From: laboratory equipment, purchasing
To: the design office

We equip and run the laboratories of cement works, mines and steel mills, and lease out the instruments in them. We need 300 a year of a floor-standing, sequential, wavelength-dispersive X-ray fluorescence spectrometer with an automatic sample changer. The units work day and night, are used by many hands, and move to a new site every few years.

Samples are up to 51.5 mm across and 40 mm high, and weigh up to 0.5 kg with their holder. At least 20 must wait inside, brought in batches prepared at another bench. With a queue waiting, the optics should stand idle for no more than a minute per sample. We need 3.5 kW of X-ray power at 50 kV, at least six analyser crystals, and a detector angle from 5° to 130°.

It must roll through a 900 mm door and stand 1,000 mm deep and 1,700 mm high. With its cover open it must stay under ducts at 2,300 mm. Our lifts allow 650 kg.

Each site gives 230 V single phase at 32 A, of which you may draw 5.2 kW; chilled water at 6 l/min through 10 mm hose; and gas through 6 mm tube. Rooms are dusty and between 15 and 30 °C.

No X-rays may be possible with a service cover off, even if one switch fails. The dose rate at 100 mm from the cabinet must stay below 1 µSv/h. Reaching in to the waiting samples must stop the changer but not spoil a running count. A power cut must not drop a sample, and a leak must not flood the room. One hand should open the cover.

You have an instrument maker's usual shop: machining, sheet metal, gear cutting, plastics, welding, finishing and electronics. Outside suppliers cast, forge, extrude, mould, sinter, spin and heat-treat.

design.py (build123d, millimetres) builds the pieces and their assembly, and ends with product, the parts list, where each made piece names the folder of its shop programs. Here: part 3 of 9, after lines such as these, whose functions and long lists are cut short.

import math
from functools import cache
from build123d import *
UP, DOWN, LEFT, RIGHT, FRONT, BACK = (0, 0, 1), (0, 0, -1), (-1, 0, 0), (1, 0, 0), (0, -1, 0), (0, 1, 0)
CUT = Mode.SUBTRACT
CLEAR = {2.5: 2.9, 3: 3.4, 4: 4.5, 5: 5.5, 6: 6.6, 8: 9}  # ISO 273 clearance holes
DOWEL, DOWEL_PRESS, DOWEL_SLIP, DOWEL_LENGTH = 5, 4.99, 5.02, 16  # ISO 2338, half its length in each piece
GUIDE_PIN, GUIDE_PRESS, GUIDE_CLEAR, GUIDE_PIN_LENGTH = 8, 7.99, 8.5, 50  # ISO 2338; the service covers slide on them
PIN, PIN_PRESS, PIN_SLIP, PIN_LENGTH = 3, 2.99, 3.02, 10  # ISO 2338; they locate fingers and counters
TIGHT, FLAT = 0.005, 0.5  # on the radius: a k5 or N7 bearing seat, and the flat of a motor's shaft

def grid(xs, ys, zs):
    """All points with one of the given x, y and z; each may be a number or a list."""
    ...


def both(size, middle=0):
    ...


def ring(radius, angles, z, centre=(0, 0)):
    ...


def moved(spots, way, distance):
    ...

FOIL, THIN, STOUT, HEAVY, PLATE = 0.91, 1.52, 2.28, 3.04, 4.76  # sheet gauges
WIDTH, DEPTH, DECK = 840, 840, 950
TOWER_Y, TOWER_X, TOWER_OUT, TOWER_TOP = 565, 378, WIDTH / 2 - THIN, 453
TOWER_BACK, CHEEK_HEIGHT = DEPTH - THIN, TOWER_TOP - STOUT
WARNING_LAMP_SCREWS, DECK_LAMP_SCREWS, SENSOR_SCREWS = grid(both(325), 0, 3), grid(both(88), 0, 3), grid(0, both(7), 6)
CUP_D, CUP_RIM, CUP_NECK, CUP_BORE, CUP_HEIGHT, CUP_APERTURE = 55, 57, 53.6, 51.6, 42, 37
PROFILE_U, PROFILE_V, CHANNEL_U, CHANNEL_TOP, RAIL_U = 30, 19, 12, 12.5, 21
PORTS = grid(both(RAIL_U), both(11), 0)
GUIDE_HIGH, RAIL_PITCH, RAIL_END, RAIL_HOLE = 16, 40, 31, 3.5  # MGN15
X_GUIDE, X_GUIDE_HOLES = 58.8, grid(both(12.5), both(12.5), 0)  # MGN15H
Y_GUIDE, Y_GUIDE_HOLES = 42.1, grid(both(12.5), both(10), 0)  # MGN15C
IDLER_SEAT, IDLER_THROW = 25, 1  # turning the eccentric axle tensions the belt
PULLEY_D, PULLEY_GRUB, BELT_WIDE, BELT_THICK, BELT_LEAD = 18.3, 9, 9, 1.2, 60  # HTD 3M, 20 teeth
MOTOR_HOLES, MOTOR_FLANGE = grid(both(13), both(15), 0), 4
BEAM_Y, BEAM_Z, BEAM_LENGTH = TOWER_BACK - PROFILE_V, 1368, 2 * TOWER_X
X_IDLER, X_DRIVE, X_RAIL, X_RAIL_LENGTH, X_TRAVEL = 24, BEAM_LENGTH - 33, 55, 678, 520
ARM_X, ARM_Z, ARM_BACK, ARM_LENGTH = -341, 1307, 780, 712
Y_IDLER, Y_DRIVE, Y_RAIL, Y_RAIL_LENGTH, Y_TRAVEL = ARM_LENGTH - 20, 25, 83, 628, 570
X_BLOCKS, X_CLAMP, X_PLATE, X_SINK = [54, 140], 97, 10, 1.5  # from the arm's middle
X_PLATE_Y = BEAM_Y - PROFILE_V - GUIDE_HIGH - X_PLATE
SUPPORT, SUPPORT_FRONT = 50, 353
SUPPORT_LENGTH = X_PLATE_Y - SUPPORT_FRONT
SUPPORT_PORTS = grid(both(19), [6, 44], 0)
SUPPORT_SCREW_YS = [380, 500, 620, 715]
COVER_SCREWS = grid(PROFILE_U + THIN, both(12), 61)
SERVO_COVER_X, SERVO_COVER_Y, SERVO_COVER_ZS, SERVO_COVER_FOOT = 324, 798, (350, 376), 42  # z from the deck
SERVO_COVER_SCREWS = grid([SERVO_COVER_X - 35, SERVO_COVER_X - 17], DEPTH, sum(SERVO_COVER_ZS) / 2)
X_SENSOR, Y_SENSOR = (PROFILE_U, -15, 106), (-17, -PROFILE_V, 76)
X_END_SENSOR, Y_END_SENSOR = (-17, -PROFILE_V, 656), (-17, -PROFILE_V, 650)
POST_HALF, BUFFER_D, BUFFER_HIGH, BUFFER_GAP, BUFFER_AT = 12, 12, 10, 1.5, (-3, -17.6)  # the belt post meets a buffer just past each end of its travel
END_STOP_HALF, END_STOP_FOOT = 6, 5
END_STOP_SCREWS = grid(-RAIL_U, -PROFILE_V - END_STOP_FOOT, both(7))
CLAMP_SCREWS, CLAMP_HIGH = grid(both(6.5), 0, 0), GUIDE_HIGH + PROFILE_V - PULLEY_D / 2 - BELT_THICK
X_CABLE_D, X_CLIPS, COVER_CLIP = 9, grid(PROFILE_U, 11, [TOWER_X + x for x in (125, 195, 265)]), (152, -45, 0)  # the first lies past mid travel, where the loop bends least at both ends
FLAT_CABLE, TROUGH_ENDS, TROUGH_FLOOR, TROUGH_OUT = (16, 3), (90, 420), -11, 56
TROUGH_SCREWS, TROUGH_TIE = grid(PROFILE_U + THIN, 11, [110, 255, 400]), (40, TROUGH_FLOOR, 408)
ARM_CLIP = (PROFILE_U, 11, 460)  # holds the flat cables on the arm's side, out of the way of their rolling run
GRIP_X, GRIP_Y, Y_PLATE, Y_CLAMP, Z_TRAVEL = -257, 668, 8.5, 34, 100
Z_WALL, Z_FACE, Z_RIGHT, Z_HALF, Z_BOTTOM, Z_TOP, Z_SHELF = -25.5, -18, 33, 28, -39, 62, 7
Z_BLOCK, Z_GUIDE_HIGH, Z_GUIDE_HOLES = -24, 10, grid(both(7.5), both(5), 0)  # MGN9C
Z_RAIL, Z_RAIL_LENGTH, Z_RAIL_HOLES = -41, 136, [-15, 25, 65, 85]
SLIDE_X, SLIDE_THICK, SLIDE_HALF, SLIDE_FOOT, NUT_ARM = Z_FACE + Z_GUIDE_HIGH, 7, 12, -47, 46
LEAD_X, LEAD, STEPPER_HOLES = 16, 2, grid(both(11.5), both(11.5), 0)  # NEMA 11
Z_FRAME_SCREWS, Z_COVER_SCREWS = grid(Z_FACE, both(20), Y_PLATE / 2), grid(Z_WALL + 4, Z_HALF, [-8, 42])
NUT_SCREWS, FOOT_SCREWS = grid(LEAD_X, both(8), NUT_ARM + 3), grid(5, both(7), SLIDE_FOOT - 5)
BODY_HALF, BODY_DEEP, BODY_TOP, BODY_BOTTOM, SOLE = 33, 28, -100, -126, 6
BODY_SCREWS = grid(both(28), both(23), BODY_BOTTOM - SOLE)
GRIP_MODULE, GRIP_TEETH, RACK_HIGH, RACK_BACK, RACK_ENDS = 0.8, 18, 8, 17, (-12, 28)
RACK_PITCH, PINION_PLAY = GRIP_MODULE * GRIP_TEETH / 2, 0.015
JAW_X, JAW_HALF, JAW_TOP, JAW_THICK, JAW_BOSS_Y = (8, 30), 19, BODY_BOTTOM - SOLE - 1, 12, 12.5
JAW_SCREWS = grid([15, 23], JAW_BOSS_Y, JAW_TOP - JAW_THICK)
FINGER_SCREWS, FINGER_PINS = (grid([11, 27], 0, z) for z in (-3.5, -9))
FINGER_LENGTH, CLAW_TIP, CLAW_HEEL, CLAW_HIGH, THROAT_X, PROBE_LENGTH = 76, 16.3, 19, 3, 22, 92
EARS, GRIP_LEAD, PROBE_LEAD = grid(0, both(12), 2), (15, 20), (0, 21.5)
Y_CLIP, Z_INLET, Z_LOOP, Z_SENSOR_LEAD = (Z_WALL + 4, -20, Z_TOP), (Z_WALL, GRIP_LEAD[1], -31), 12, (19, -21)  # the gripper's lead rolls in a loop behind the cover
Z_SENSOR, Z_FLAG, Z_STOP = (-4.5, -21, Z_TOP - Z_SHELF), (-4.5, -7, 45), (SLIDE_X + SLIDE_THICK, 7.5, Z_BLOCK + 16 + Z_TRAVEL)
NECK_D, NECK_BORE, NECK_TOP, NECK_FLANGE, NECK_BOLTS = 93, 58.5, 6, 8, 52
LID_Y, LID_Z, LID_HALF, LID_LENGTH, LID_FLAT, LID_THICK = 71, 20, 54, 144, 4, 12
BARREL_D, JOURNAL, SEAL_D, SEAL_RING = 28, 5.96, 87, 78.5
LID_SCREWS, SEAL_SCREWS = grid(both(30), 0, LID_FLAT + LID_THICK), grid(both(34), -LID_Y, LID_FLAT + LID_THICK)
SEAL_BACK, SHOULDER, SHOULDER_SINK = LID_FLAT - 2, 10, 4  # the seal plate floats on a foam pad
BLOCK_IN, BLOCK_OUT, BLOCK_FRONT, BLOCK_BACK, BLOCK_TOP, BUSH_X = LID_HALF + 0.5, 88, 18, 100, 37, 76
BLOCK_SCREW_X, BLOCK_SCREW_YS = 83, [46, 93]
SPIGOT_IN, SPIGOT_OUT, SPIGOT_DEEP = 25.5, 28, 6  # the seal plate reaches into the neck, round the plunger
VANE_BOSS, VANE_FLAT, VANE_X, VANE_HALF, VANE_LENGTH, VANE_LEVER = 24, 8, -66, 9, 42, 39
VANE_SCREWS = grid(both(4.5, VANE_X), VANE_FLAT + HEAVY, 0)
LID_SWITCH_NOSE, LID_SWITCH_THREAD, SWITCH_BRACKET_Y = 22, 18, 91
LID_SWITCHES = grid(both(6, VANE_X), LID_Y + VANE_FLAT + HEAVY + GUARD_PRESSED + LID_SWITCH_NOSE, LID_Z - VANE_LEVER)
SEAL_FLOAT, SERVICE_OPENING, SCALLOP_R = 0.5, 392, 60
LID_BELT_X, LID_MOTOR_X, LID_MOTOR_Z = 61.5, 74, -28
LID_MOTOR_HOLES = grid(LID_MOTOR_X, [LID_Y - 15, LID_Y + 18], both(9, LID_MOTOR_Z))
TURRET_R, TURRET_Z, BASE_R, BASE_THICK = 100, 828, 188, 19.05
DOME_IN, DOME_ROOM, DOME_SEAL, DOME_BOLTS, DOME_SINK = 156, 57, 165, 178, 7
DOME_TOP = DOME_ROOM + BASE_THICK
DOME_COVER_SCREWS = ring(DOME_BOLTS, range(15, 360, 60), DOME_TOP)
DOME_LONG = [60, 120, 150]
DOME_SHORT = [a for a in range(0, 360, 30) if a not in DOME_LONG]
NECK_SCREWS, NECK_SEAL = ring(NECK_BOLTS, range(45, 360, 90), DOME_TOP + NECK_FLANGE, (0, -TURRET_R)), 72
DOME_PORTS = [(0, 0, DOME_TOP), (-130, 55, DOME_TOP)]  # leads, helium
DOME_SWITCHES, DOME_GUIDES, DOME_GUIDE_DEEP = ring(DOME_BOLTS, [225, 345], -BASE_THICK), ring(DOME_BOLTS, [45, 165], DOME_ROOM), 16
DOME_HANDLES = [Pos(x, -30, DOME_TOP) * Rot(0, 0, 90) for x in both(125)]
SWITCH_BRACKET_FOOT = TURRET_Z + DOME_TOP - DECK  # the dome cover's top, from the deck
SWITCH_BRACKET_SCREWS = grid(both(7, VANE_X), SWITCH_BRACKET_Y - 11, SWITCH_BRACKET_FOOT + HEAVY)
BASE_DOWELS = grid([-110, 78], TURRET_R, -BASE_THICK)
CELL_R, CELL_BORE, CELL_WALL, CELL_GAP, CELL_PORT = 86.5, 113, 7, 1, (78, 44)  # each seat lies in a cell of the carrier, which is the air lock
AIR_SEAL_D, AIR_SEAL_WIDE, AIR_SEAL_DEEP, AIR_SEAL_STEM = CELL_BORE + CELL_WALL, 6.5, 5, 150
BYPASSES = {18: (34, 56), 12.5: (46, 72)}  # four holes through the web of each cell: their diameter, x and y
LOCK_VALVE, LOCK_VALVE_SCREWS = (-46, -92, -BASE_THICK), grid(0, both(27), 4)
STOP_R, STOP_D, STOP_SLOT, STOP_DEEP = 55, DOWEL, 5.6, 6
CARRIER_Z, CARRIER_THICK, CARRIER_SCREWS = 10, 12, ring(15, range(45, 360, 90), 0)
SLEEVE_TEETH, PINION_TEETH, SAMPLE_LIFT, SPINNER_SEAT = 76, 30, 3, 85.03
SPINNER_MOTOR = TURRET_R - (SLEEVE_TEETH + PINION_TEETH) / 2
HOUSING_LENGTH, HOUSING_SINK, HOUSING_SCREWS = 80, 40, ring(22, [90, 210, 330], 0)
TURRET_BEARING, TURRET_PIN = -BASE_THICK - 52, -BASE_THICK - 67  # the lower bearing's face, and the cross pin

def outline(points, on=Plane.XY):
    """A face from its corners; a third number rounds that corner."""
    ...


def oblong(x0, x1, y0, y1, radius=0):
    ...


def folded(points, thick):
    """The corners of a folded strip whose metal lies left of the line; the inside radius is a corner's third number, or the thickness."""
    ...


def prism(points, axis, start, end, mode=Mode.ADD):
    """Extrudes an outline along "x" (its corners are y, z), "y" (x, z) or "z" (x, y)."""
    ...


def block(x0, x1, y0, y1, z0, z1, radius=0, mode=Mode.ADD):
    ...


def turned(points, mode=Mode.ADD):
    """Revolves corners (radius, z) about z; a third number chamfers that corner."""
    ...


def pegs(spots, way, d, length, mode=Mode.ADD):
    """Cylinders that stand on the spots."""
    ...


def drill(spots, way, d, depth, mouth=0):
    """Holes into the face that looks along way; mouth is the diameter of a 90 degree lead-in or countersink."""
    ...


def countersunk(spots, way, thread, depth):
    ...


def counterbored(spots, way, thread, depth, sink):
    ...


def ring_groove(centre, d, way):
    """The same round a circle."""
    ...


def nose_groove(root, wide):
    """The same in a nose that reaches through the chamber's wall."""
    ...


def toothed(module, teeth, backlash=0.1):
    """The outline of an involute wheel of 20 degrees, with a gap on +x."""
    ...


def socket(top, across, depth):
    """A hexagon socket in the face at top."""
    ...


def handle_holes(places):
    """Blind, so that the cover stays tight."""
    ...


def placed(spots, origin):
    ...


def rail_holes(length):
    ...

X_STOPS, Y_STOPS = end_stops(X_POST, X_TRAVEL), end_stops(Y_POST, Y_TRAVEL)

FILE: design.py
def axis_profile(length, idler, drive, rail, rail_length, stops, end_sensor):
    """The extrusion with the holes for rail, stops, end sensor, idler and servo."""
    u, v = PROFILE_U, PROFILE_V
    half = [(CHANNEL_U, CHANNEL_TOP, 1), (CHANNEL_U, -v, 0.5), (u, -v, 1), (u, -2), (u - 3, -2), (u - 3, 2), (u, 2), (u, v, 1), (RAIL_U + 2, v), (RAIL_U + 2, v - 2), (RAIL_U - 2, v - 2), (RAIL_U - 2, v)]
    prism(half + [(-p[0], *p[1:]) for p in half[::-1]], "z", 0, length)
    for side in (-1, 1):
        block(*sorted((side * 17, side * 24)), -6, 6, 0, length, 2, CUT)
    drill([(RAIL_U, -v, rail + y) for _, y, _ in rail_holes(rail_length)], FRONT, 3, 9)
    drill([(a, -v, z + b) for z in stops for a, _, b in END_STOP_SCREWS], FRONT, 4, 9.5)
    drill([(end_sensor[0], -v, end_sensor[2] + y) for _, y, _ in SENSOR_SCREWS], FRONT, 3, 8)
    drill([(u, -IDLER_THROW, idler)], RIGHT, IDLER_SEAT, u)
    drill([(0, -IDLER_THROW, idler)], RIGHT, 4, 18)
    drill([(u, 0, drive)], RIGHT, 22.5, u)
    drill([(u, a, drive + b) for a, b, _ in MOTOR_HOLES], RIGHT, 3, 9)


def make_x_beam():
    with BuildPart() as beam:
        axis_profile(BEAM_LENGTH, X_IDLER, X_DRIVE, X_RAIL, X_RAIL_LENGTH, X_STOPS, X_END_SENSOR)
        drill(PORTS, DOWN, 4, 12)
        drill(moved(PORTS, UP, BEAM_LENGTH), UP, 4, 12)
        drill([(X_SENSOR[0], X_SENSOR[1], X_SENSOR[2] + y) for _, y, _ in SENSOR_SCREWS], RIGHT, 3, 7)
        drill(X_CLIPS, RIGHT, 3, 7)
    return beam.part


def make_y_arm():
    with BuildPart() as arm:
        axis_profile(ARM_LENGTH, Y_IDLER, Y_DRIVE, Y_RAIL, Y_RAIL_LENGTH, Y_STOPS, Y_END_SENSOR)
        drill([(u, v, ARM_LENGTH) for u, v, _ in PORTS if v > 0], UP, 3, 10)
        drill(grid(0, PROFILE_V, [ARM_BACK - y for y in SUPPORT_SCREW_YS]), BACK, 4, PROFILE_V)
        drill([*moved(COVER_SCREWS + TROUGH_SCREWS, LEFT, THIN), ARM_CLIP], RIGHT, 3, 7)
        drill([(Y_SENSOR[0], Y_SENSOR[1], Y_SENSOR[2] + y) for _, y, _ in SENSOR_SCREWS], FRONT, 3, 8)
    return arm.part


def make_arm_cap():
    with BuildPart() as cap:
        block(*both(PROFILE_U), *both(PROFILE_V), 0, 3, 1)
        countersunk([(u, v, 3) for u, v, _ in PORTS if v > 0], UP, 3, 3)
    return cap.part


def make_support():
    """The cantilever that carries the Y arm."""
    half = [(12, 6, 2), (12, SUPPORT, 1), (SUPPORT / 2, SUPPORT, 1), (SUPPORT / 2, 0, 1)]
    with BuildPart() as support:
        prism(half + [(-p[0], *p[1:]) for p in half[::-1]], "z", 0, SUPPORT_LENGTH)
        for side in (-1, 1):
            block(*sorted((side * 15, side * 22)), 13, SUPPORT - 13, 0, SUPPORT_LENGTH, 2, CUT)
        drill(SUPPORT_PORTS, DOWN, 5, 18)
        drill([(x, y, SUPPORT_LENGTH) for x, y, _ in SUPPORT_PORTS if y > 20], UP, 3, 10)
        drill(grid(0, 6, [X_PLATE_Y - y for y in SUPPORT_SCREW_YS]), BACK, CLEAR[4], 6)
    return support.part


def make_support_cap():
    with BuildPart() as cap:
        block(*both(SUPPORT / 2), 0.5, SUPPORT, 0, THIN, 1)
        drill([(x, y, THIN) for x, y, _ in SUPPORT_PORTS if y > 20], UP, CLEAR[3], THIN)
    return cap.part


BELT_Y = BEAM_Z - ARM_Z - PROFILE_V
X_BLOCK_SCREWS = [(x + b, BELT_Y - RAIL_U + a, 0) for x in X_BLOCKS for a, b, _ in X_GUIDE_HOLES]
X_CLAMP_SCREWS = [(X_CLAMP, BELT_Y + a, 0) for a, _, _ in CLAMP_SCREWS]


def make_x_carriage():
    with BuildPart() as carriage:
        prism([(-27, 0.5, 2), (X_BLOCKS[1] + 20, 0.5, 2), (X_BLOCKS[1] + 20, 42, 4), (X_CLAMP + 16, 56, 4), (-27, 56, 2)], "z", -X_PLATE, 0)
        counterbored(X_BLOCK_SCREWS, UP, 3, X_PLATE, X_SINK)
        drill(X_CLAMP_SCREWS, UP, CLEAR[3], X_PLATE)
        drill(moved(SUPPORT_PORTS, DOWN, X_PLATE), DOWN, CLEAR[5], X_PLATE)
    return carriage.part


@cache
def make_guide_rail(length):
    with BuildPart() as rail:  # MGN15
        block(*both(7.5), 0, length, 0, 10)
        holes = moved(rail_holes(length), UP, 10)
        drill(holes, UP, RAIL_HOLE, 10)
        drill(holes, UP, 6, 4.5)
    return rail.part


@cache
def make_end_stop():
    """Screwed under the profile's free leg; its lug reaches into the channel, below the belt."""
    low, half = -PROFILE_V - END_STOP_FOOT, END_STOP_HALF
    with BuildPart() as stop:
        prism([(-29, -13, 2), (-13, -13, 2), (-13, -half, 3.5), (4, -half), (4, half), (-13, half, 3.5), (-13, 13, 2), (-29, 13, 2)], "y", low, -PROFILE_V)
        block(-9.5, 4, low, BUFFER_AT[1] + BUFFER_D / 2, -half, half)
        countersunk(END_STOP_SCREWS, FRONT, 4, END_STOP_FOOT)
        drill([(*BUFFER_AT, half)], UP, 4, 2 * half)
    return stop.part


@cache
def make_buffer():
    """Pressed along its axis, it stops the X axis from full speed and thrust in 4.5, with the blocks still on their rail."""
    with BuildPart() as buffer:
        turned([(0, -8), (2, -8, 0.4), (2, 0), (BUFFER_D / 2, 0), (BUFFER_D / 2, BUFFER_HIGH, 1), (0, BUFFER_HIGH)])
    return buffer.part


def make_guide_block(length, holes):
    with BuildPart() as slider:  # MGN15
        block(*both(16), *both(length / 2), 4, GUIDE_HIGH)
        block(*both(7.53), *both(length / 2), 0, 10.03, mode=CUT)
        drill(moved(holes, UP, GUIDE_HIGH), UP, 3, 4)
    return slider.part


@cache
def make_servo(length, nose):
    """A round servo or actuator with a square flange; it bears on z = 0 and its nose points to -z."""
    with BuildPart() as servo:
        block(*both(18), *both(19), 0, MOTOR_FLANGE, 2)
        turned([(0, 0), (16, 0), (16, 0.4 * length), (15, 0.4 * length), (15, length - 14), (16, length - 14), (16, length, 1), (0, length)])
        if nose:
            pegs([(0, 0, 0)], DOWN, 22, nose)
        drill(moved(MOTOR_HOLES, UP, MOTOR_FLANGE), UP, CLEAR[3], MOTOR_FLANGE)
    return servo.part


@cache
def make_servo_case(length, nose, shaft, depth=10):
    with BuildPart() as case:
        add(make_servo(length, nose))
        drill([(0, 0, -nose)], DOWN, shaft + 0.04, depth)
        drill([(0, 0, -nose)], DOWN, 16, 0.5)
    return case.part


@cache
def make_shaft(d, start, end, flat=0):
    """The output of a bought motor; its flat looks along +x."""
    with BuildPart() as shaft:
        turned([(0, start), (d / 2, start, 0.3), (d / 2, end), (0, end)])
        if flat:
            block(d / 2 - FLAT, d, *both(d), start, start + flat, mode=CUT)
    return shaft.part


@cache
def make_pulley():
    tip, side = PULLEY_D / 2, BELT_WIDE / 2 + 1
    with BuildPart() as pulley:
        turned([(3, -side - 1), (11, -side - 1), (11, -side), (tip, -side), (tip, side), (11, side), (11, side + 1), (7, side + 1), (7, side + 6), (3, side + 6)])
        drill([(7, 0, PULLEY_GRUB)], RIGHT, 3, 5)
    return pulley.part


@cache
def make_idler():
    tip, side = PULLEY_D / 2, BELT_WIDE / 2 + 1
    with BuildPart() as idler:
        turned([(4.52, -side - 1), (11, -side - 1), (11, -side), (tip, -side), (tip, side), (11, side), (11, side + 1), (4.52, side + 1)])
    return idler.part


@cache
def make_idler_axle():
    """About its screw, from the profile's side; a pin spanner turns it."""
    journal, inner = IDLER_SEAT / 2 - 0.05, CHANNEL_U - PROFILE_U
    with BuildPart() as axle:
        turned([(0, inner), (journal, inner, 0.5), (journal, 3, 1), (0, 3)])
        pegs([(IDLER_THROW, 0, inner)], DOWN, 9, 2 * CHANNEL_U)
        countersunk([(0, 0, 3)], UP, 4, 3 + PROFILE_U + CHANNEL_U)
        drill(grid(0, both(8.5), 3), UP, 2.5, 3)
    return axle.part


@cache
def make_belt(span):
    """From the pulley at the origin to the one at x = span."""
    with BuildPart() as belt:  # its back without the teeth; the gantry's belts are open, with both ends in the clamp
        with BuildSketch():
            with Locations((span / 2, 0)):
                SlotCenterToCenter(span, PULLEY_D + 2 * BELT_THICK)
                SlotCenterToCenter(span, PULLEY_D, mode=CUT)
        extrude(amount=BELT_WIDE / 2, both=True)
    return belt.part


@cache
def make_belt_post():
    with BuildPart() as post:
        block(*both(10), *both(POST_HALF), 0, CLAMP_HIGH, 2)
        drill(moved(CLAMP_SCREWS, UP, CLAMP_HIGH), UP, CLEAR[3], CLAMP_HIGH)
    return post.part


@cache
def make_belt_clamp():
    with BuildPart() as clamp:
        block(*both(10), *both(12), 0, 3, 1)
        drill(moved(CLAMP_SCREWS, UP, 3), UP, 3, 3)
    return clamp.part


def make_motor_cover():
    """Over the Y servo; in the arm's frame."""
    front, end = 50, 190
    with BuildPart() as cover:
        prism(folded([(PROFILE_U, 70), (PROFILE_U, front - THIN), (end - THIN, front - THIN), (end - THIN, THIN), (end - 45, THIN)], THIN), "y", -57, PROFILE_V)
        drill(COVER_SCREWS, RIGHT, CLEAR[3], THIN)
        drill([COVER_CLIP], DOWN, CLEAR[3], THIN)
    return cover.part


def make_servo_cover():
    """Round the X servo's head, from the back wall; it keeps the leads off the servo."""
    x, y = SERVO_COVER_X, SERVO_COVER_Y
    with BuildPart() as cover:
        prism(folded([(TOWER_X - 2, y), (x, y), (x, TOWER_BACK), (x - SERVO_COVER_FOOT, TOWER_BACK)], STOUT), "z", *SERVO_COVER_ZS)
        drill(moved(SERVO_COVER_SCREWS, FRONT, THIN), BACK, 4, STOUT)
    return cover.part


def make_cable_trough():
    """The Y axis's flat cables roll out on it; in the arm's frame."""
    x, y, z = TROUGH_TIE
    with BuildPart() as trough:
        prism(folded([(PROFILE_U, 16), (PROFILE_U, y - THIN), (TROUGH_OUT, y - THIN)], THIN), "z", *TROUGH_ENDS)
        drill(TROUGH_SCREWS, RIGHT, CLEAR[3], THIN)
        prism(oblong(x - 2, x, *both(2.5, z)), "y", y - THIN, y, CUT)
    return trough.part


def make_cable_tie():
    x, y, z = TROUGH_TIE
    with BuildPart() as tie:
        block(x - 1, TROUGH_OUT + 1, y - THIN - 1, y + FLAT_CABLE[1] + 1.2, *both(1.8, z), 1)
        block(x, TROUGH_OUT, y - THIN, y + FLAT_CABLE[1] + 0.2, *both(1.8, z), mode=CUT)
    return tie.part


@cache
def make_cable_clip(wide, high):
    """About its screw; the cable runs along y."""
    with BuildPart() as clip:
        block(-4, wide + 8, *both(5), 0, 3, 1)
        prism(oblong(4, wide + 8, 0, high + 4, 1), "y", -5, 5)
        prism(oblong(5.8, wide + 6.2, 1.8, high + 2.2, high / 2), "y", -5, 5, CUT)
        drill([(0, 0, 3)], UP, CLEAR[3], 3)
    return clip.part


# Z axis

Y_BLOCK_SCREWS = placed(Y_GUIDE_HOLES, (ARM_X + RAIL_U - GRIP_X, 0, 0))
Y_CLAMP_SCREWS = placed(CLAMP_SCREWS, (ARM_X - GRIP_X, Y_CLAMP, 0))
Z_BLOCK_SCREWS = [(Z_WALL, a, Z_BLOCK + b) for a, b, _ in Z_GUIDE_HOLES]
STEPPER_SCREWS = placed(STEPPER_HOLES, (LEAD_X, 0, Z_TOP - Z_SHELF))


def make_y_carriage():
    left = ARM_X - GRIP_X - 12
    with BuildPart() as carriage:
        prism([(left, -18, 3), (Z_WALL - 20, -Z_HALF, 5), (Z_WALL, -Z_HALF), (Z_WALL, Z_HALF), (left + 36, Z_HALF, 7), (left + 24, Y_CLAMP + 12, 3), (left, Y_CLAMP + 12, 3)], "z", 0, Y_PLATE)
        drill(Y_BLOCK_SCREWS + Y_CLAMP_SCREWS, DOWN, CLEAR[3], Y_PLATE)
        drill([(Z_WALL, y, z) for _, y, z in Z_FRAME_SCREWS], RIGHT, 4, 12)
    return carriage.part


def make_z_frame():
    under = Z_TOP - Z_SHELF
    with BuildPart() as frame:
        prism([(Z_WALL, Z_BOTTOM), (Z_FACE, Z_BOTTOM), (Z_FACE, under), (Z_RIGHT, under), (Z_RIGHT, Z_TOP), (Z_WALL, Z_TOP)], "y", *both(Z_HALF))
        block(Z_FACE, SLIDE_X + SLIDE_THICK + 1.5, *both(SLIDE_HALF + 1.5), under, Z_TOP, 3.5, CUT)
        drill([(LEAD_X, 0, Z_TOP)], UP, 22.1, Z_SHELF, 22.9)  # NEMA 11 pilot
        drill(STEPPER_SCREWS, DOWN, CLEAR[2.5], Z_SHELF)
        drill([(*Z_SENSOR_LEAD, Z_TOP)], UP, 8, Z_SHELF)
        drill([Z_INLET], LEFT, 8, Z_FACE - Z_WALL)
        drill([(Z_SENSOR[0] + y, Z_SENSOR[1], Z_TOP) for _, y, _ in SENSOR_SCREWS], UP, 3, Z_SHELF)
        drill([Y_CLIP], UP, 3, 8)
        drill(Z_FRAME_SCREWS, RIGHT, CLEAR[4], Z_FACE - Z_WALL)
        drill(Z_BLOCK_SCREWS, LEFT, CLEAR[3], Z_FACE - Z_WALL)
        for side in (-1, 1):
            drill([(x, side * y, z) for x, y, z in Z_COVER_SCREWS], (0, side, 0), 3, 8)
    return frame.part


def make_z_cover():
    with BuildPart() as cover:
        prism(folded([(Z_WALL, Z_HALF), (Z_RIGHT + 1, Z_HALF), (Z_RIGHT + 1, -Z_HALF), (Z_WALL, -Z_HALF)], FOIL), "z", Z_BOTTOM + 5, Z_TOP)
        drill(moved(Z_COVER_SCREWS, BACK, FOIL), BACK, CLEAR[3], 2 * (Z_HALF + FOIL))
    return cover.part


def make_z_rail():
    with BuildPart() as rail:  # MGN9 with tapped holes
        block(SLIDE_X - 6.5, SLIDE_X, *both(4.5), Z_RAIL, Z_RAIL + Z_RAIL_LENGTH)
        drill(grid(SLIDE_X, 0, Z_RAIL_HOLES), RIGHT, 3, 6)
    return rail.part


def make_z_block():
    with BuildPart() as slider:  # MGN9C
        block(Z_FACE, SLIDE_X - 2, *both(10), *both(14.5, Z_BLOCK))
        block(SLIDE_X - 6.53, SLIDE_X, *both(4.53), *both(14.5, Z_BLOCK), mode=CUT)
        drill([(Z_FACE, y, z) for _, y, z in Z_BLOCK_SCREWS], LEFT, 3, 3)
    return slider.part


def make_z_slide():
    face = SLIDE_X + SLIDE_THICK
    with BuildPart() as slide:
        prism([(SLIDE_X, SLIDE_FOOT), (11, SLIDE_FOOT), (11, SLIDE_FOOT + 8), (face, SLIDE_FOOT + 8, 3.5), (face, NUT_ARM - 8, 3.5), (LEAD_X + 9, NUT_ARM - 8), (LEAD_X + 9, NUT_ARM), (face, NUT_ARM, 3.5), (face, Z_RAIL + Z_RAIL_LENGTH), (SLIDE_X, Z_RAIL + Z_RAIL_LENGTH)], "y", *both(SLIDE_HALF))
        countersunk(grid(face, 0, Z_RAIL_HOLES), RIGHT, 3, SLIDE_THICK)
        drill([(LEAD_X, 0, NUT_ARM)], UP, 10.2, 8)
        drill([(x, y, NUT_ARM) for x, y, _ in NUT_SCREWS], UP, 3, 8)
        drill([(x, y, SLIDE_FOOT) for x, y, _ in FOOT_SCREWS], DOWN, 4, 8)
        drill([Z_STOP], RIGHT, 2.99, SLIDE_THICK)
        drill([(Z_FLAG[0], -SLIDE_HALF, Z_FLAG[2])], FRONT, 2.99, 7)
    return slide.part


def make_stepper():
    with BuildPart() as stepper:
        block(*both(14), *both(14), 0, 31, 2)
        pegs([(0, 0, 0)], DOWN, 22, 2)
        drill([(0, 0, -2)], DOWN, 6.04, 12)
        drill(STEPPER_HOLES, DOWN, 2.5, 4)
    return stepper.part


def make_lead_nut():
    with BuildPart() as nut:
        block(*both(6), *both(11.5), 0, 3, 2)
        pegs([(0, 0, 0)], DOWN, 10, 9)
        drill([(0, 0, 3)], UP, 6.04, 12)
        drill([(0, y, 3) for _, y, _ in NUT_SCREWS], UP, CLEAR[3], 3)
    return nut.part


# Gripper


def make_gripper_housing():
    x, y, cut = BODY_HALF - 3, BODY_DEEP - 3, 11
    with BuildPart() as housing:
        block(*both(BODY_HALF), *both(BODY_DEEP), BODY_TOP, SLIDE_FOOT, 1.5)
        prism([(a, b, 7) for a, b in ((x, y - cut), (x - cut, y), (cut - x, y), (-x, y - cut), (-x, cut - y), (cut - x, -y), (x - cut, -y), (x, cut - y))], "z", BODY_TOP, SLIDE_FOOT - 5, CUT)
        drill(FOOT_SCREWS, DOWN, CLEAR[4], 5)
        drill([(LEAD_X, 0, SLIDE_FOOT), (*GRIP_LEAD, SLIDE_FOOT)], UP, 8, 5)
        drill([(a, b, BODY_TOP) for a, b, _ in BODY_SCREWS], DOWN, 3, 12)
    return housing.part


def make_gripper_body():
    with BuildPart() as body:
        block(*both(BODY_HALF), *both(BODY_DEEP), BODY_BOTTOM, BODY_TOP, 1.5)
        for side in (-1, 1):
            block(*both(BODY_HALF), *sorted((side * (RACK_PITCH - GRIP_MODULE - 0.05), side * (RACK_BACK + 0.05))), BODY_BOTTOM, BODY_BOTTOM + RACK_HIGH + 0.1, mode=CUT)
        block(*both(10), *both(10), BODY_BOTTOM, BODY_BOTTOM + RACK_HIGH + 0.1, mode=CUT)
        drill([(0, 0, BODY_TOP)], UP, 16.1, BODY_TOP - BODY_BOTTOM, 16.9)
        drill([(x, y, BODY_TOP) for x, y, _ in EARS], UP, 3, 10)
        drill([(x, y, BODY_TOP) for x, y, _ in BODY_SCREWS], UP, CLEAR[3], BODY_TOP - BODY_BOTTOM)
        drill([(*PROBE_LEAD, BODY_TOP)], UP, 4.5, BODY_TOP - BODY_BOTTOM)
    return body.part


def make_gripper_sole():
    with BuildPart() as sole:
        block(*both(BODY_HALF), *both(BODY_DEEP), BODY_BOTTOM - SOLE, BODY_BOTTOM, 1.5)
        for side in (-1, 1):
            block(*sorted((side * 7, side * 45)), *both(3.7, side * JAW_BOSS_Y), BODY_BOTTOM - SOLE, BODY_BOTTOM, 3.5, CUT)
        countersunk(BODY_SCREWS, DOWN, 3, SOLE)
        drill([(0, 0, BODY_BOTTOM)], UP, 6, SOLE)
        drill([(*PROBE_LEAD, BODY_BOTTOM)], UP, 4.5, SOLE)
    return sole.part


@cache
def make_gearmotor(length, nose, ears=True, sealed=False):
    """A 16 mm gearmotor; it bears on z = 0 and its output points to -z. Its nose is the gearhead, or a sealed extension of it."""
    with BuildPart() as motor:
        pegs([(0, 0, 0)], UP, 16, length)
        if ears:
            block(*both(5), *both(16), 0, 2, 3)
            drill(EARS, UP, CLEAR[3], 2)
            pegs([(0, 0, 0)], DOWN, 8 if sealed else 16, nose)
        if sealed:
            nose_groove(5.7, 2)
        drill([(0, 0, -nose)], DOWN, 3.04, 8)
    return motor.part


def flatted(play):
    """The section of a gearmotor's shaft, 3 with a flat of 2.5."""
    return (Face(Wire.make_circle(1.5 + play)) & outline(oblong(-2, 1 + play, -2, 2))).faces()[0]


@cache
def make_flat_shaft(start, end):
    with BuildPart() as shaft:
        extrude(Pos(0, 0, start) * flatted(0), end - start, dir=UP)
        turned([(0, start + 9), (1.5, start + 9), (1.5, end), (0, end)])
    return shaft.part


def make_grip_pinion():
    with BuildPart() as pinion:
        extrude(Face(toothed(GRIP_MODULE, GRIP_TEETH)), RACK_HIGH - 1, dir=UP)
        extrude(flatted(PINION_PLAY), RACK_HIGH - 1, dir=UP, mode=CUT)
    return pinion.part


RACK_GAPS = [k * math.pi * GRIP_MODULE for k in range(-4, 5)]


@cache
def make_rack():
    flank, half = math.tan(math.radians(20)) * GRIP_MODULE, math.pi * GRIP_MODULE / 4 + 0.05
    with BuildPart() as rack:
        block(*RACK_ENDS, RACK_PITCH - GRIP_MODULE, RACK_BACK, 0, RACK_HIGH)
        for x in RACK_GAPS:
            tip, root = RACK_PITCH - GRIP_MODULE, RACK_PITCH + 1.25 * GRIP_MODULE
            prism([(x - half - flank, tip), (x + half + flank, tip), (x + half - 1.25 * flank, root), (x - half + 1.25 * flank, root)], "z", 0, RACK_HIGH, CUT)
        drill([(x, y, RACK_HIGH) for x, y, _ in JAW_SCREWS], UP, 3, RACK_HIGH)
    return rack.part


@cache
def make_jaw():
    with BuildPart() as jaw:
        block(*JAW_X, *both(JAW_HALF), JAW_TOP - JAW_THICK, JAW_TOP)
        block(11, 27, *both(3.5, JAW_BOSS_Y), JAW_TOP, BODY_BOTTOM, 3)
        drill(JAW_SCREWS, DOWN, CLEAR[3], JAW_THICK + SOLE + 1)
        for side in (-1, 1):
            drill(placed(FINGER_SCREWS, (0, side * JAW_HALF, JAW_TOP)), (0, side, 0), 3, 8)
            drill(placed(FINGER_PINS, (0, side * JAW_HALF, JAW_TOP)), (0, side, 0), PIN_PRESS, 7)
    return jaw.part


@cache
def finger_blank():
    low, ledge = -FINGER_LENGTH, CLAW_HIGH - FINGER_LENGTH
    with BuildPart() as finger:
        prism([(JAW_X[0] - 1, 0), (JAW_X[0] - 1, -12, 3), (13, -24, 6), (13, low + 34, 3), (THROAT_X, low + 28, 2), (THROAT_X, ledge), (CLAW_TIP, ledge), (CLAW_TIP, low), (27, low, 1), (JAW_X[1] + 1, low + 16, 6), (JAW_X[1] + 1, 0)], "y", *both(PLATE / 2))
        drill(moved(FINGER_SCREWS, BACK, PLATE / 2), BACK, CLEAR[3], PLATE)
        drill(moved(FINGER_PINS, BACK, PLATE / 2), BACK, PIN_SLIP, PLATE)
    return finger.part


@cache
def make_finger():
    """The cup's rim lies on the flat ledge of its claw, so the load cannot open the jaws; the throat lets the probe down to the cup's floor.
    The claw is bevelled on both faces, so that on either side of a jaw it follows the cup's neck."""
    with BuildPart() as finger:
        add(finger_blank())
        for side in (-1, 1):
            prism([(CLAW_TIP, 0), (CLAW_HEEL, side * PLATE / 2), (CLAW_TIP, side * PLATE / 2)], "z", -FINGER_LENGTH, CLAW_HIGH - FINGER_LENGTH, CUT)
    return finger.part

def make_probe():
    with BuildPart() as probe:
        turned([(0, 5), (3, 5, 0.5), (3, 0), (5, 0), (5, -14), (3.5, -14), (3.5, -50), (0, -50)])
    return probe.part


def make_probe_tip():
    with BuildPart() as tip:  # a sample pushes it up its stem by 25 at most; it has no joint of its own
        turned([(0, -50), (5, -50), (5, -82), (3, -84), (7, -PROBE_LENGTH + 1), (7, -PROBE_LENGTH), (0, -PROBE_LENGTH)])
    return tip.part


# Loading port; the lid's pieces lie shut, about the hinge


def make_port_plate():
    with BuildPart() as plate:
        block(*both(LID_HALF), -64, 60, 0, 1, 4)
        drill([(0, 0, 1)], UP, NECK_D + 1, 1)
    return plate.part


def make_neck():
    top = DECK + NECK_TOP - TURRET_Z - DOME_TOP
    with BuildPart() as neck:
        turned([(NECK_BORE / 2, 0, 1.5), (58, 0, 0.5), (58, NECK_FLANGE, 0.5), (NECK_D / 2, NECK_FLANGE), (NECK_D / 2, top, 1), (NECK_BORE / 2, top, 1.5)])
        drill([(x, y + TURRET_R, NECK_FLANGE) for x, y, _ in NECK_SCREWS], UP, CLEAR[4], NECK_FLANGE)
    return neck.part


def make_lid():
    with BuildPart() as lid:
        with BuildSketch(Plane.XY.offset(LID_FLAT)):
            with BuildLine():
                Polyline((-LID_HALF, 7 - LID_LENGTH), (-LID_HALF, 10), (LID_HALF, 10), (LID_HALF, 7 - LID_LENGTH))
                ThreePointArc((LID_HALF, 7 - LID_LENGTH), (0, -LID_LENGTH), (-LID_HALF, 7 - LID_LENGTH))
            make_face()
        extrude(amount=LID_THICK)
        fillet(lid.edges().filter_by(Axis.Z), 2)
        countersunk(LID_SCREWS, UP, 4, LID_THICK)
        counterbored(SEAL_SCREWS, UP, 5, LID_THICK, SHOULDER_SINK + SEAL_FLOAT)
    return lid.part


def make_lid_barrel():
    """Along z; its flat looks along +y. The boss at its left end carries the vane."""
    end, body, journal, boss, boss_end = BUSH_X + 8, BARREL_D / 2, JOURNAL / 2, VANE_BOSS / 2, BUSH_X - 0.5
    with BuildPart() as barrel:
        turned([(0, -end), (journal, -end, 0.4), (journal, -boss_end), (boss, -boss_end, 0.5), (boss, -LID_HALF), (body, -LID_HALF, 0.5), (body, LID_HALF, 0.5), (journal, LID_HALF), (journal, end, 0.4), (0, end)])
        block(*both(body), LID_FLAT, body, *both(BLOCK_IN), mode=CUT)
        drill([(-LID_Y, body, 0)], BACK, 2 * SCALLOP_R, BARREL_D)
        block(VANE_FLAT, body, *both(body), -BUSH_X, VANE_X + VANE_HALF + 0.5, mode=CUT)
        drill([(VANE_FLAT, 0, x) for x, _, _ in VANE_SCREWS], RIGHT, 3, 9)
        drill([(0, LID_FLAT, x) for x, _, _ in LID_SCREWS], BACK, 4, 12)
        drill([(0, journal, LID_BELT_X + PULLEY_GRUB)], BACK, 3.2, 1)  # seats the pulley's set screw
    return barrel.part


def make_lid_vane():
    """Lies in the left hinge block; as the lid shuts it swings down through the bed, and presses both guard switches in the last 3 degrees."""
    with BuildPart() as vane:
        prism(oblong(*both(VANE_HALF, VANE_X), -VANE_LENGTH, 5, 2), "y", VANE_FLAT, VANE_FLAT + HEAVY)
        countersunk(VANE_SCREWS, BACK, 3, HEAVY)
    return vane.part


def make_switch_bracket():
    """Stands on the dome cover, so the switches open when the bed is moved. Each is screwed in until it closes 0.4 before the lid is shut, and locked."""
    back = SWITCH_BRACKET_Y + HEAVY
    with BuildPart() as bracket:
        prism(folded([(SWITCH_BRACKET_Y - 19, SWITCH_BRACKET_FOOT), (back, SWITCH_BRACKET_FOOT), (back, LID_Z - VANE_LEVER + 9)], HEAVY), "x", *both(14, VANE_X))
        drill(SWITCH_BRACKET_SCREWS, UP, CLEAR[4], HEAVY)
        drill([(x, back, z) for x, _, z in LID_SWITCHES], BACK, 8, HEAVY)
    return bracket.part


SEAL_FACE = NECK_TOP + 0.1 - LID_Z


def make_seal_plate():
    """Solid steel, which stops the radiation; its spigot covers the slit until the lid is 3 degrees open."""
    lip = SEAL_FACE - SPIGOT_DEEP
    with BuildPart() as plate:
        turned([(0, SEAL_FACE + 6), (20, SEAL_FACE + 6), (20, SEAL_FACE + 3), (SPIGOT_IN - 2, SEAL_FACE + 3), (SPIGOT_IN, lip), (SPIGOT_OUT, lip, 0.8), (SPIGOT_OUT, SEAL_FACE), (SEAL_D / 2, SEAL_FACE, 1), (SEAL_D / 2, SEAL_BACK), (0, SEAL_BACK)])
        ring_groove((0, 0, SEAL_FACE), SEAL_RING, -1)
        drill([(x, 0, SEAL_BACK) for x, _, _ in SEAL_SCREWS], UP, 4, 8)
    return plate.part


def make_seal_pad():
    """Squeezed by a third, it lays the seal plate flat on the neck until the vacuum draws it down."""
    with BuildPart() as pad:
        pegs([(0, -LID_Y, LID_FLAT)], DOWN, 30, 3)
    return pad.part


@cache
def make_shoulder_screw():
    with BuildPart() as screw:
        turned([(0, -SHOULDER - 6), (2, -SHOULDER - 6, 0.4), (2, -SHOULDER), (2.5, -SHOULDER), (2.5, 0), (4.5, 0), (4.5, 3.5, 0.4), (0, 3.5)])
        socket(3.5, 3, 2)
    return screw.part


def hinge_block(side):
    inner, way = side * BLOCK_IN, (-side, 0, 0)
    with BuildPart() as body:
        prism([(BLOCK_FRONT, HEAVY), (BLOCK_BACK, HEAVY), (BLOCK_BACK, BLOCK_TOP, 10), (54, BLOCK_TOP, 36), (BLOCK_FRONT, HEAVY + 6, 3)], "x", *sorted((inner, side * BLOCK_OUT)))
        prism([(LID_Y - 13, 0), (LID_Y + 13, 0), (LID_Y + 13, LID_Z + 13, 13), (LID_Y - 13, LID_Z + 13, 13)], "x", *sorted((inner, side * BUSH_X)), CUT)  # room for the pulley or the vane's boss
        drill([(side * BUSH_X, LID_Y, LID_Z)], way, 8, 9)
        drill(grid(side * BLOCK_SCREW_X, BLOCK_SCREW_YS, HEAVY), DOWN, 4, 13)
    return body.part


VANE_POCKET, VANE_POCKET_TOP = oblong(*both(VANE_HALF + 1, VANE_X), LID_Y - VANE_LENGTH - 2, LID_Y, 3.5), LID_Z - VANE_FLAT + 1


def make_left_hinge_block():
    with BuildPart() as body:
        add(hinge_block(-1))
        prism(VANE_POCKET, "z", HEAVY, VANE_POCKET_TOP, CUT)
    return body.part


def make_right_hinge_block():
    return hinge_block(1)


def make_lid_motor_bracket():
    with BuildPart() as bracket:
        prism(folded([(96, 0), (LID_MOTOR_X, 0), (LID_MOTOR_X, LID_MOTOR_Z - 17)], STOUT), "y", 38, 101)
        drill(grid(BLOCK_SCREW_X, BLOCK_SCREW_YS, 0), UP, CLEAR[4], STOUT)
        with BuildSketch(Plane.YZ.offset(LID_MOTOR_X)):
            with Locations(*[(y, z) for _, y, z in LID_MOTOR_HOLES]):
                SlotCenterToCenter(2, CLEAR[3], rotation=90)
        extrude(amount=STOUT, mode=CUT)  # the motor slides to tension the belt
        drill([(LID_MOTOR_X, LID_Y, LID_MOTOR_Z)], LEFT, 9, STOUT)
    return bracket.part


def make_lid_motor():
    face = LID_MOTOR_X + STOUT
    with BuildPart() as motor:
        prism(oblong(LID_Y - 20, LID_Y + 26, *both(16, LID_MOTOR_Z), 3), "x", face, face + 25)
        pegs([(face + 12.5, LID_Y + 26, LID_MOTOR_Z)], BACK, 24, 40)
        drill(moved(LID_MOTOR_HOLES, RIGHT, STOUT), LEFT, 3, 8)
        drill([(face, LID_Y, LID_MOTOR_Z)], LEFT, 6.04, 12)
    return motor.part


# Turret
# Dome and optics stay under vacuum. At the port two inflatable seals close the carrier's cell against base and cover; this air lock of 0.6 l alone is vented and pumped


def air_seal_groove(z, way):
    """The groove in the face at z that looks along way, and the hole for the seal's stem."""
    face = Face(Wire.make_circle((AIR_SEAL_D + AIR_SEAL_WIDE) / 2), [Wire.make_circle((AIR_SEAL_D - AIR_SEAL_WIDE) / 2)])
    extrude(Pos(0, -CELL_R, z) * face, AIR_SEAL_DEEP, dir=(0, 0, -way), mode=CUT)
    drill(ring(AIR_SEAL_D / 2, [AIR_SEAL_STEM], z, (0, -CELL_R)), (0, 0, way), 4.2, BASE_THICK)


@cache
def make_air_seal():
    """Inflated; let down, it lies flush in its groove. Both have one diameter, so the air puts no load on the carrier."""
    inner, outer = both(AIR_SEAL_WIDE / 2 - 0.05, AIR_SEAL_D / 2)
    with BuildPart() as seal:  # its hollow is left out
        turned([(inner, -AIR_SEAL_DEEP), (outer, -AIR_SEAL_DEEP), (outer, 0), (outer - 1.5, CELL_GAP), (inner + 1.5, CELL_GAP), (inner, 0)])
        pegs([(AIR_SEAL_D / 2, 0, -AIR_SEAL_DEEP)], DOWN, 4, BASE_THICK)
    return seal.part


def stop_track():
    """The pin meets its ends at the two stations."""
    short = math.degrees((STOP_SLOT - STOP_D) / 2 / STOP_R)
    with BuildSketch(mode=Mode.PRIVATE) as track:
        SlotArc(Edge.make_circle(STOP_R, start_angle=short, end_angle=180 - short), STOP_SLOT)
    return track.sketch


def make_turret_base():
    with BuildPart() as base:
        pegs([(0, 0, 0)], DOWN, 2 * BASE_R, BASE_THICK)
        ring_groove((0, 0, 0), 2 * DOME_SEAL, 1)
        air_seal_groove(0, 1)
        extrude(stop_track(), STOP_DEEP, dir=DOWN, mode=CUT)
        drill(BASE_DOWELS, DOWN, DOWEL_SLIP, DOWEL_LENGTH / 2 + 2)
        drill([LOCK_VALVE], DOWN, CLEAR[6], BASE_THICK)
        drill([(LOCK_VALVE[0] + x, LOCK_VALVE[1] + y, -BASE_THICK) for x, y, _ in LOCK_VALVE_SCREWS], DOWN, 4, 10)
        drill([(0, TURRET_R, 0)], UP, 66, BASE_THICK)  # the beam passes here
        drill([(0, -TURRET_R, 0)], UP, 50, 6.5)  # takes the plunger
        drill([(0, -TURRET_R, 0)], UP, 10.5, BASE_THICK)
        drill([(0, -TURRET_R, -BASE_THICK)], DOWN, 18, 4, 19)
        drill([(0, 0, 0)], UP, 21, BASE_THICK)
        drill([(0, 0, -BASE_THICK)], DOWN, 28, 5, 29)
        drill(ring(DOME_BOLTS, DOME_SHORT, 0), UP, 6, 15)
        drill(ring(DOME_BOLTS, DOME_LONG, 0), UP, CLEAR[6], BASE_THICK)
        drill(DOME_SWITCHES, DOWN, 8, BASE_THICK)
        drill(moved(HOUSING_SCREWS, DOWN, BASE_THICK), DOWN, 4, 14)
        drill(placed(MOTOR_HOLES, (0, -TURRET_R, -BASE_THICK)), DOWN, 3, 9)
    return base.part


def dome_casting(stock):
    """The wall round the carrier, with stock on both ends."""
    lean, top = math.tan(math.radians(2)), DOME_ROOM + stock
    with BuildPart() as casting:
        turned([(DOME_IN - stock * lean, -stock), (BASE_R + stock * lean, -stock), (BASE_R - top * lean, top), (DOME_IN + top * lean, top)])
    return casting.part


def make_dome():
    with BuildPart() as dome:
        add(dome_casting(0))
        ring_groove((0, 0, DOME_ROOM), 2 * DOME_SEAL, 1)
        counterbored(ring(DOME_BOLTS, DOME_SHORT + DOME_LONG, DOME_ROOM), UP, 6, DOME_ROOM, DOME_SINK)
        drill(moved(DOME_COVER_SCREWS, DOWN, BASE_THICK), UP, 6, 15)
        drill(DOME_GUIDES, UP, GUIDE_PRESS, DOME_GUIDE_DEEP + 2)
        drill(moved(DOME_SWITCHES, UP, BASE_THICK), DOWN, CLEAR[8], DOME_ROOM)  # outside the O-rings
    return dome.part


def make_dome_cover():
    """It lifts out through the deck by its two handles when the bed is off, and lays both seats open for cleaning."""
    with BuildPart() as cover:
        pegs([(0, 0, DOME_ROOM)], UP, 2 * BASE_R, BASE_THICK)
        air_seal_groove(DOME_ROOM, -1)
        drill([(0, -TURRET_R, DOME_TOP)], UP, NECK_BORE + 3, BASE_THICK)
        ring_groove((0, -TURRET_R, DOME_TOP), NECK_SEAL, 1)
        drill(moved(NECK_SCREWS, DOWN, NECK_FLANGE), UP, 4, 10)
        drill(DOME_PORTS, UP, 12, BASE_THICK)
        drill(DOME_COVER_SCREWS, UP, CLEAR[6], BASE_THICK)
        drill(DOME_GUIDES, DOWN, GUIDE_CLEAR, BASE_THICK)
        drill([(x, y - TURRET_R, DOME_TOP) for x, y, _ in SWITCH_BRACKET_SCREWS], UP, 4, 10)
        handle_holes(DOME_HANDLES)
    return cover.part


def make_lock_valve():
    with BuildPart() as valve:
        block(*both(12), *both(32), 0, 4, 3)
        block(*both(22), *both(22), 0, 55, 3)
        drill([(0, 0, 0)], DOWN, CLEAR[6], 30)
        drill(LOCK_VALVE_SCREWS, UP, CLEAR[4], 4)
    return valve.part


def make_turret_shaft():
    """Its nut preloads the two bearings against each other."""
    end, step, thread = TURRET_PIN - 7, -BASE_THICK - 9, TURRET_BEARING - 7
    with BuildPart() as shaft:
        turned([(4, end), (6.5, end, 0.5), (6.5, thread), (7.5, thread, 0.6), (7.5, TURRET_BEARING + 1), (7.5 + TIGHT, TURRET_BEARING + 1), (7.5 + TIGHT, step), (8.5 + TIGHT, step, 0.5), (8.5 + TIGHT, -BASE_THICK), (10, -BASE_THICK, 0.5), (10, 3), (20, 3, 0.5), (20, CARRIER_Z), (5.98, CARRIER_Z), (5.98, CARRIER_Z + 5, 0.5), (0, CARRIER_Z + 5), (0, end + 16), (4, end + 16)])
        drill(moved(CARRIER_SCREWS, UP, CARRIER_Z), UP, 4, CARRIER_Z - 3)
        drill([(6.5, 0, TURRET_PIN)], RIGHT, 2.99, 13)
    return shaft.part


def make_turret_servo_shaft():
    with BuildPart() as shaft:
        turned([(0, -20), (3.99, -20, 0.3), (3.99, 10), (0, 10)])
        drill([(4, 0, -BASE_THICK - HOUSING_LENGTH - TURRET_PIN)], RIGHT, 3, 8)
    return shaft.part


def make_turret_housing():
    top, end, seat = -BASE_THICK, -BASE_THICK - HOUSING_LENGTH, TURRET_BEARING + 7
    with BuildPart() as housing:
        turned([(14.25, end, 0.5), (28, end, 0.5), (28, top, 0.5), (15 - TIGHT, top, 0.3), (15 - TIGHT, top - 7), (12.5, top - 7), (12.5, seat), (14 - TIGHT, seat), (14 - TIGHT, TURRET_BEARING - 1), (14.25, TURRET_BEARING - 2)])
        counterbored(moved(HOUSING_SCREWS, UP, end), DOWN, 4, HOUSING_LENGTH, HOUSING_SINK)
        drill(moved(MOTOR_HOLES, UP, end), DOWN, 3, 9)
        drill([(28, 0, TURRET_PIN)], RIGHT, 6.6, 56)  # reaches the cross pin
    return housing.part


def make_carrier():
    """Two cells, open above and below, each with a seat and its motor on the web. The air of the lock goes round the sample by the bypasses."""
    top, rim, half = CARRIER_Z + CARRIER_THICK, DOME_ROOM - CELL_GAP, CELL_BORE / 2 + CELL_WALL
    with BuildPart() as carrier:
        with BuildSketch(Plane.XY.offset(CELL_GAP)):
            SlotCenterToCenter(2 * CELL_R, 2 * half, rotation=90)
        extrude(amount=rim - CELL_GAP)
        block(*both(half), *both(CELL_R - half - 2), top, rim, mode=CUT)
        drill(grid(0, both(CELL_R), rim), UP, CELL_BORE, rim - top)
        drill(grid(0, both(CELL_R), CELL_GAP), DOWN, CELL_BORE, CARRIER_Z - CELL_GAP)
        drill([(0, 0, CELL_GAP)], DOWN, 41, CARRIER_Z - CELL_GAP)
        drill(grid(0, both(TURRET_R), CARRIER_Z), DOWN, SPINNER_SEAT, 10)
        drill(grid(0, both(TURRET_R), top), UP, 79, CARRIER_THICK)
        for d, (x, y) in BYPASSES.items():
            drill(grid(both(x), both(y), top), UP, d, CARRIER_THICK)
        drill([(0, 0, CARRIER_Z)], DOWN, 12, CARRIER_THICK)
        countersunk(moved(CARRIER_SCREWS, UP, top), UP, 4, CARRIER_THICK)
        drill(grid(0, both(SPINNER_MOTOR), top), UP, 16.1, CARRIER_THICK)
        drill([(a, y, top) for y in both(SPINNER_MOTOR) for _, a, _ in EARS], UP, 3, CARRIER_THICK)
        drill([(STOP_R, 0, CELL_GAP)], DOWN, DOWEL_PRESS, top - CELL_GAP)
        drill(grid(half, both(CELL_PORT[0]), CELL_PORT[1]), RIGHT, 8, 12)
    return carrier.part


@cache
def make_spinner_sleeve():
    """Its ledge is the reference face on which the cup rests."""
    with BuildPart() as sleeve:
        extrude(Pos(0, 0, 2) * Face(toothed(1, SLEEVE_TEETH)), 6, dir=UP)
        turned([(0, 8), (34.5, 8), (34.5, CARRIER_Z), (32.48, CARRIER_Z), (32.48, 26, 0.5), (0, 26)])
        drill([(0, 0, 26)], UP, CUP_D + 0.4, 26 - SAMPLE_LIFT, CUP_D + 4.4)
        drill([(0, 0, 26)], UP, 50, 26)
    return sleeve.part
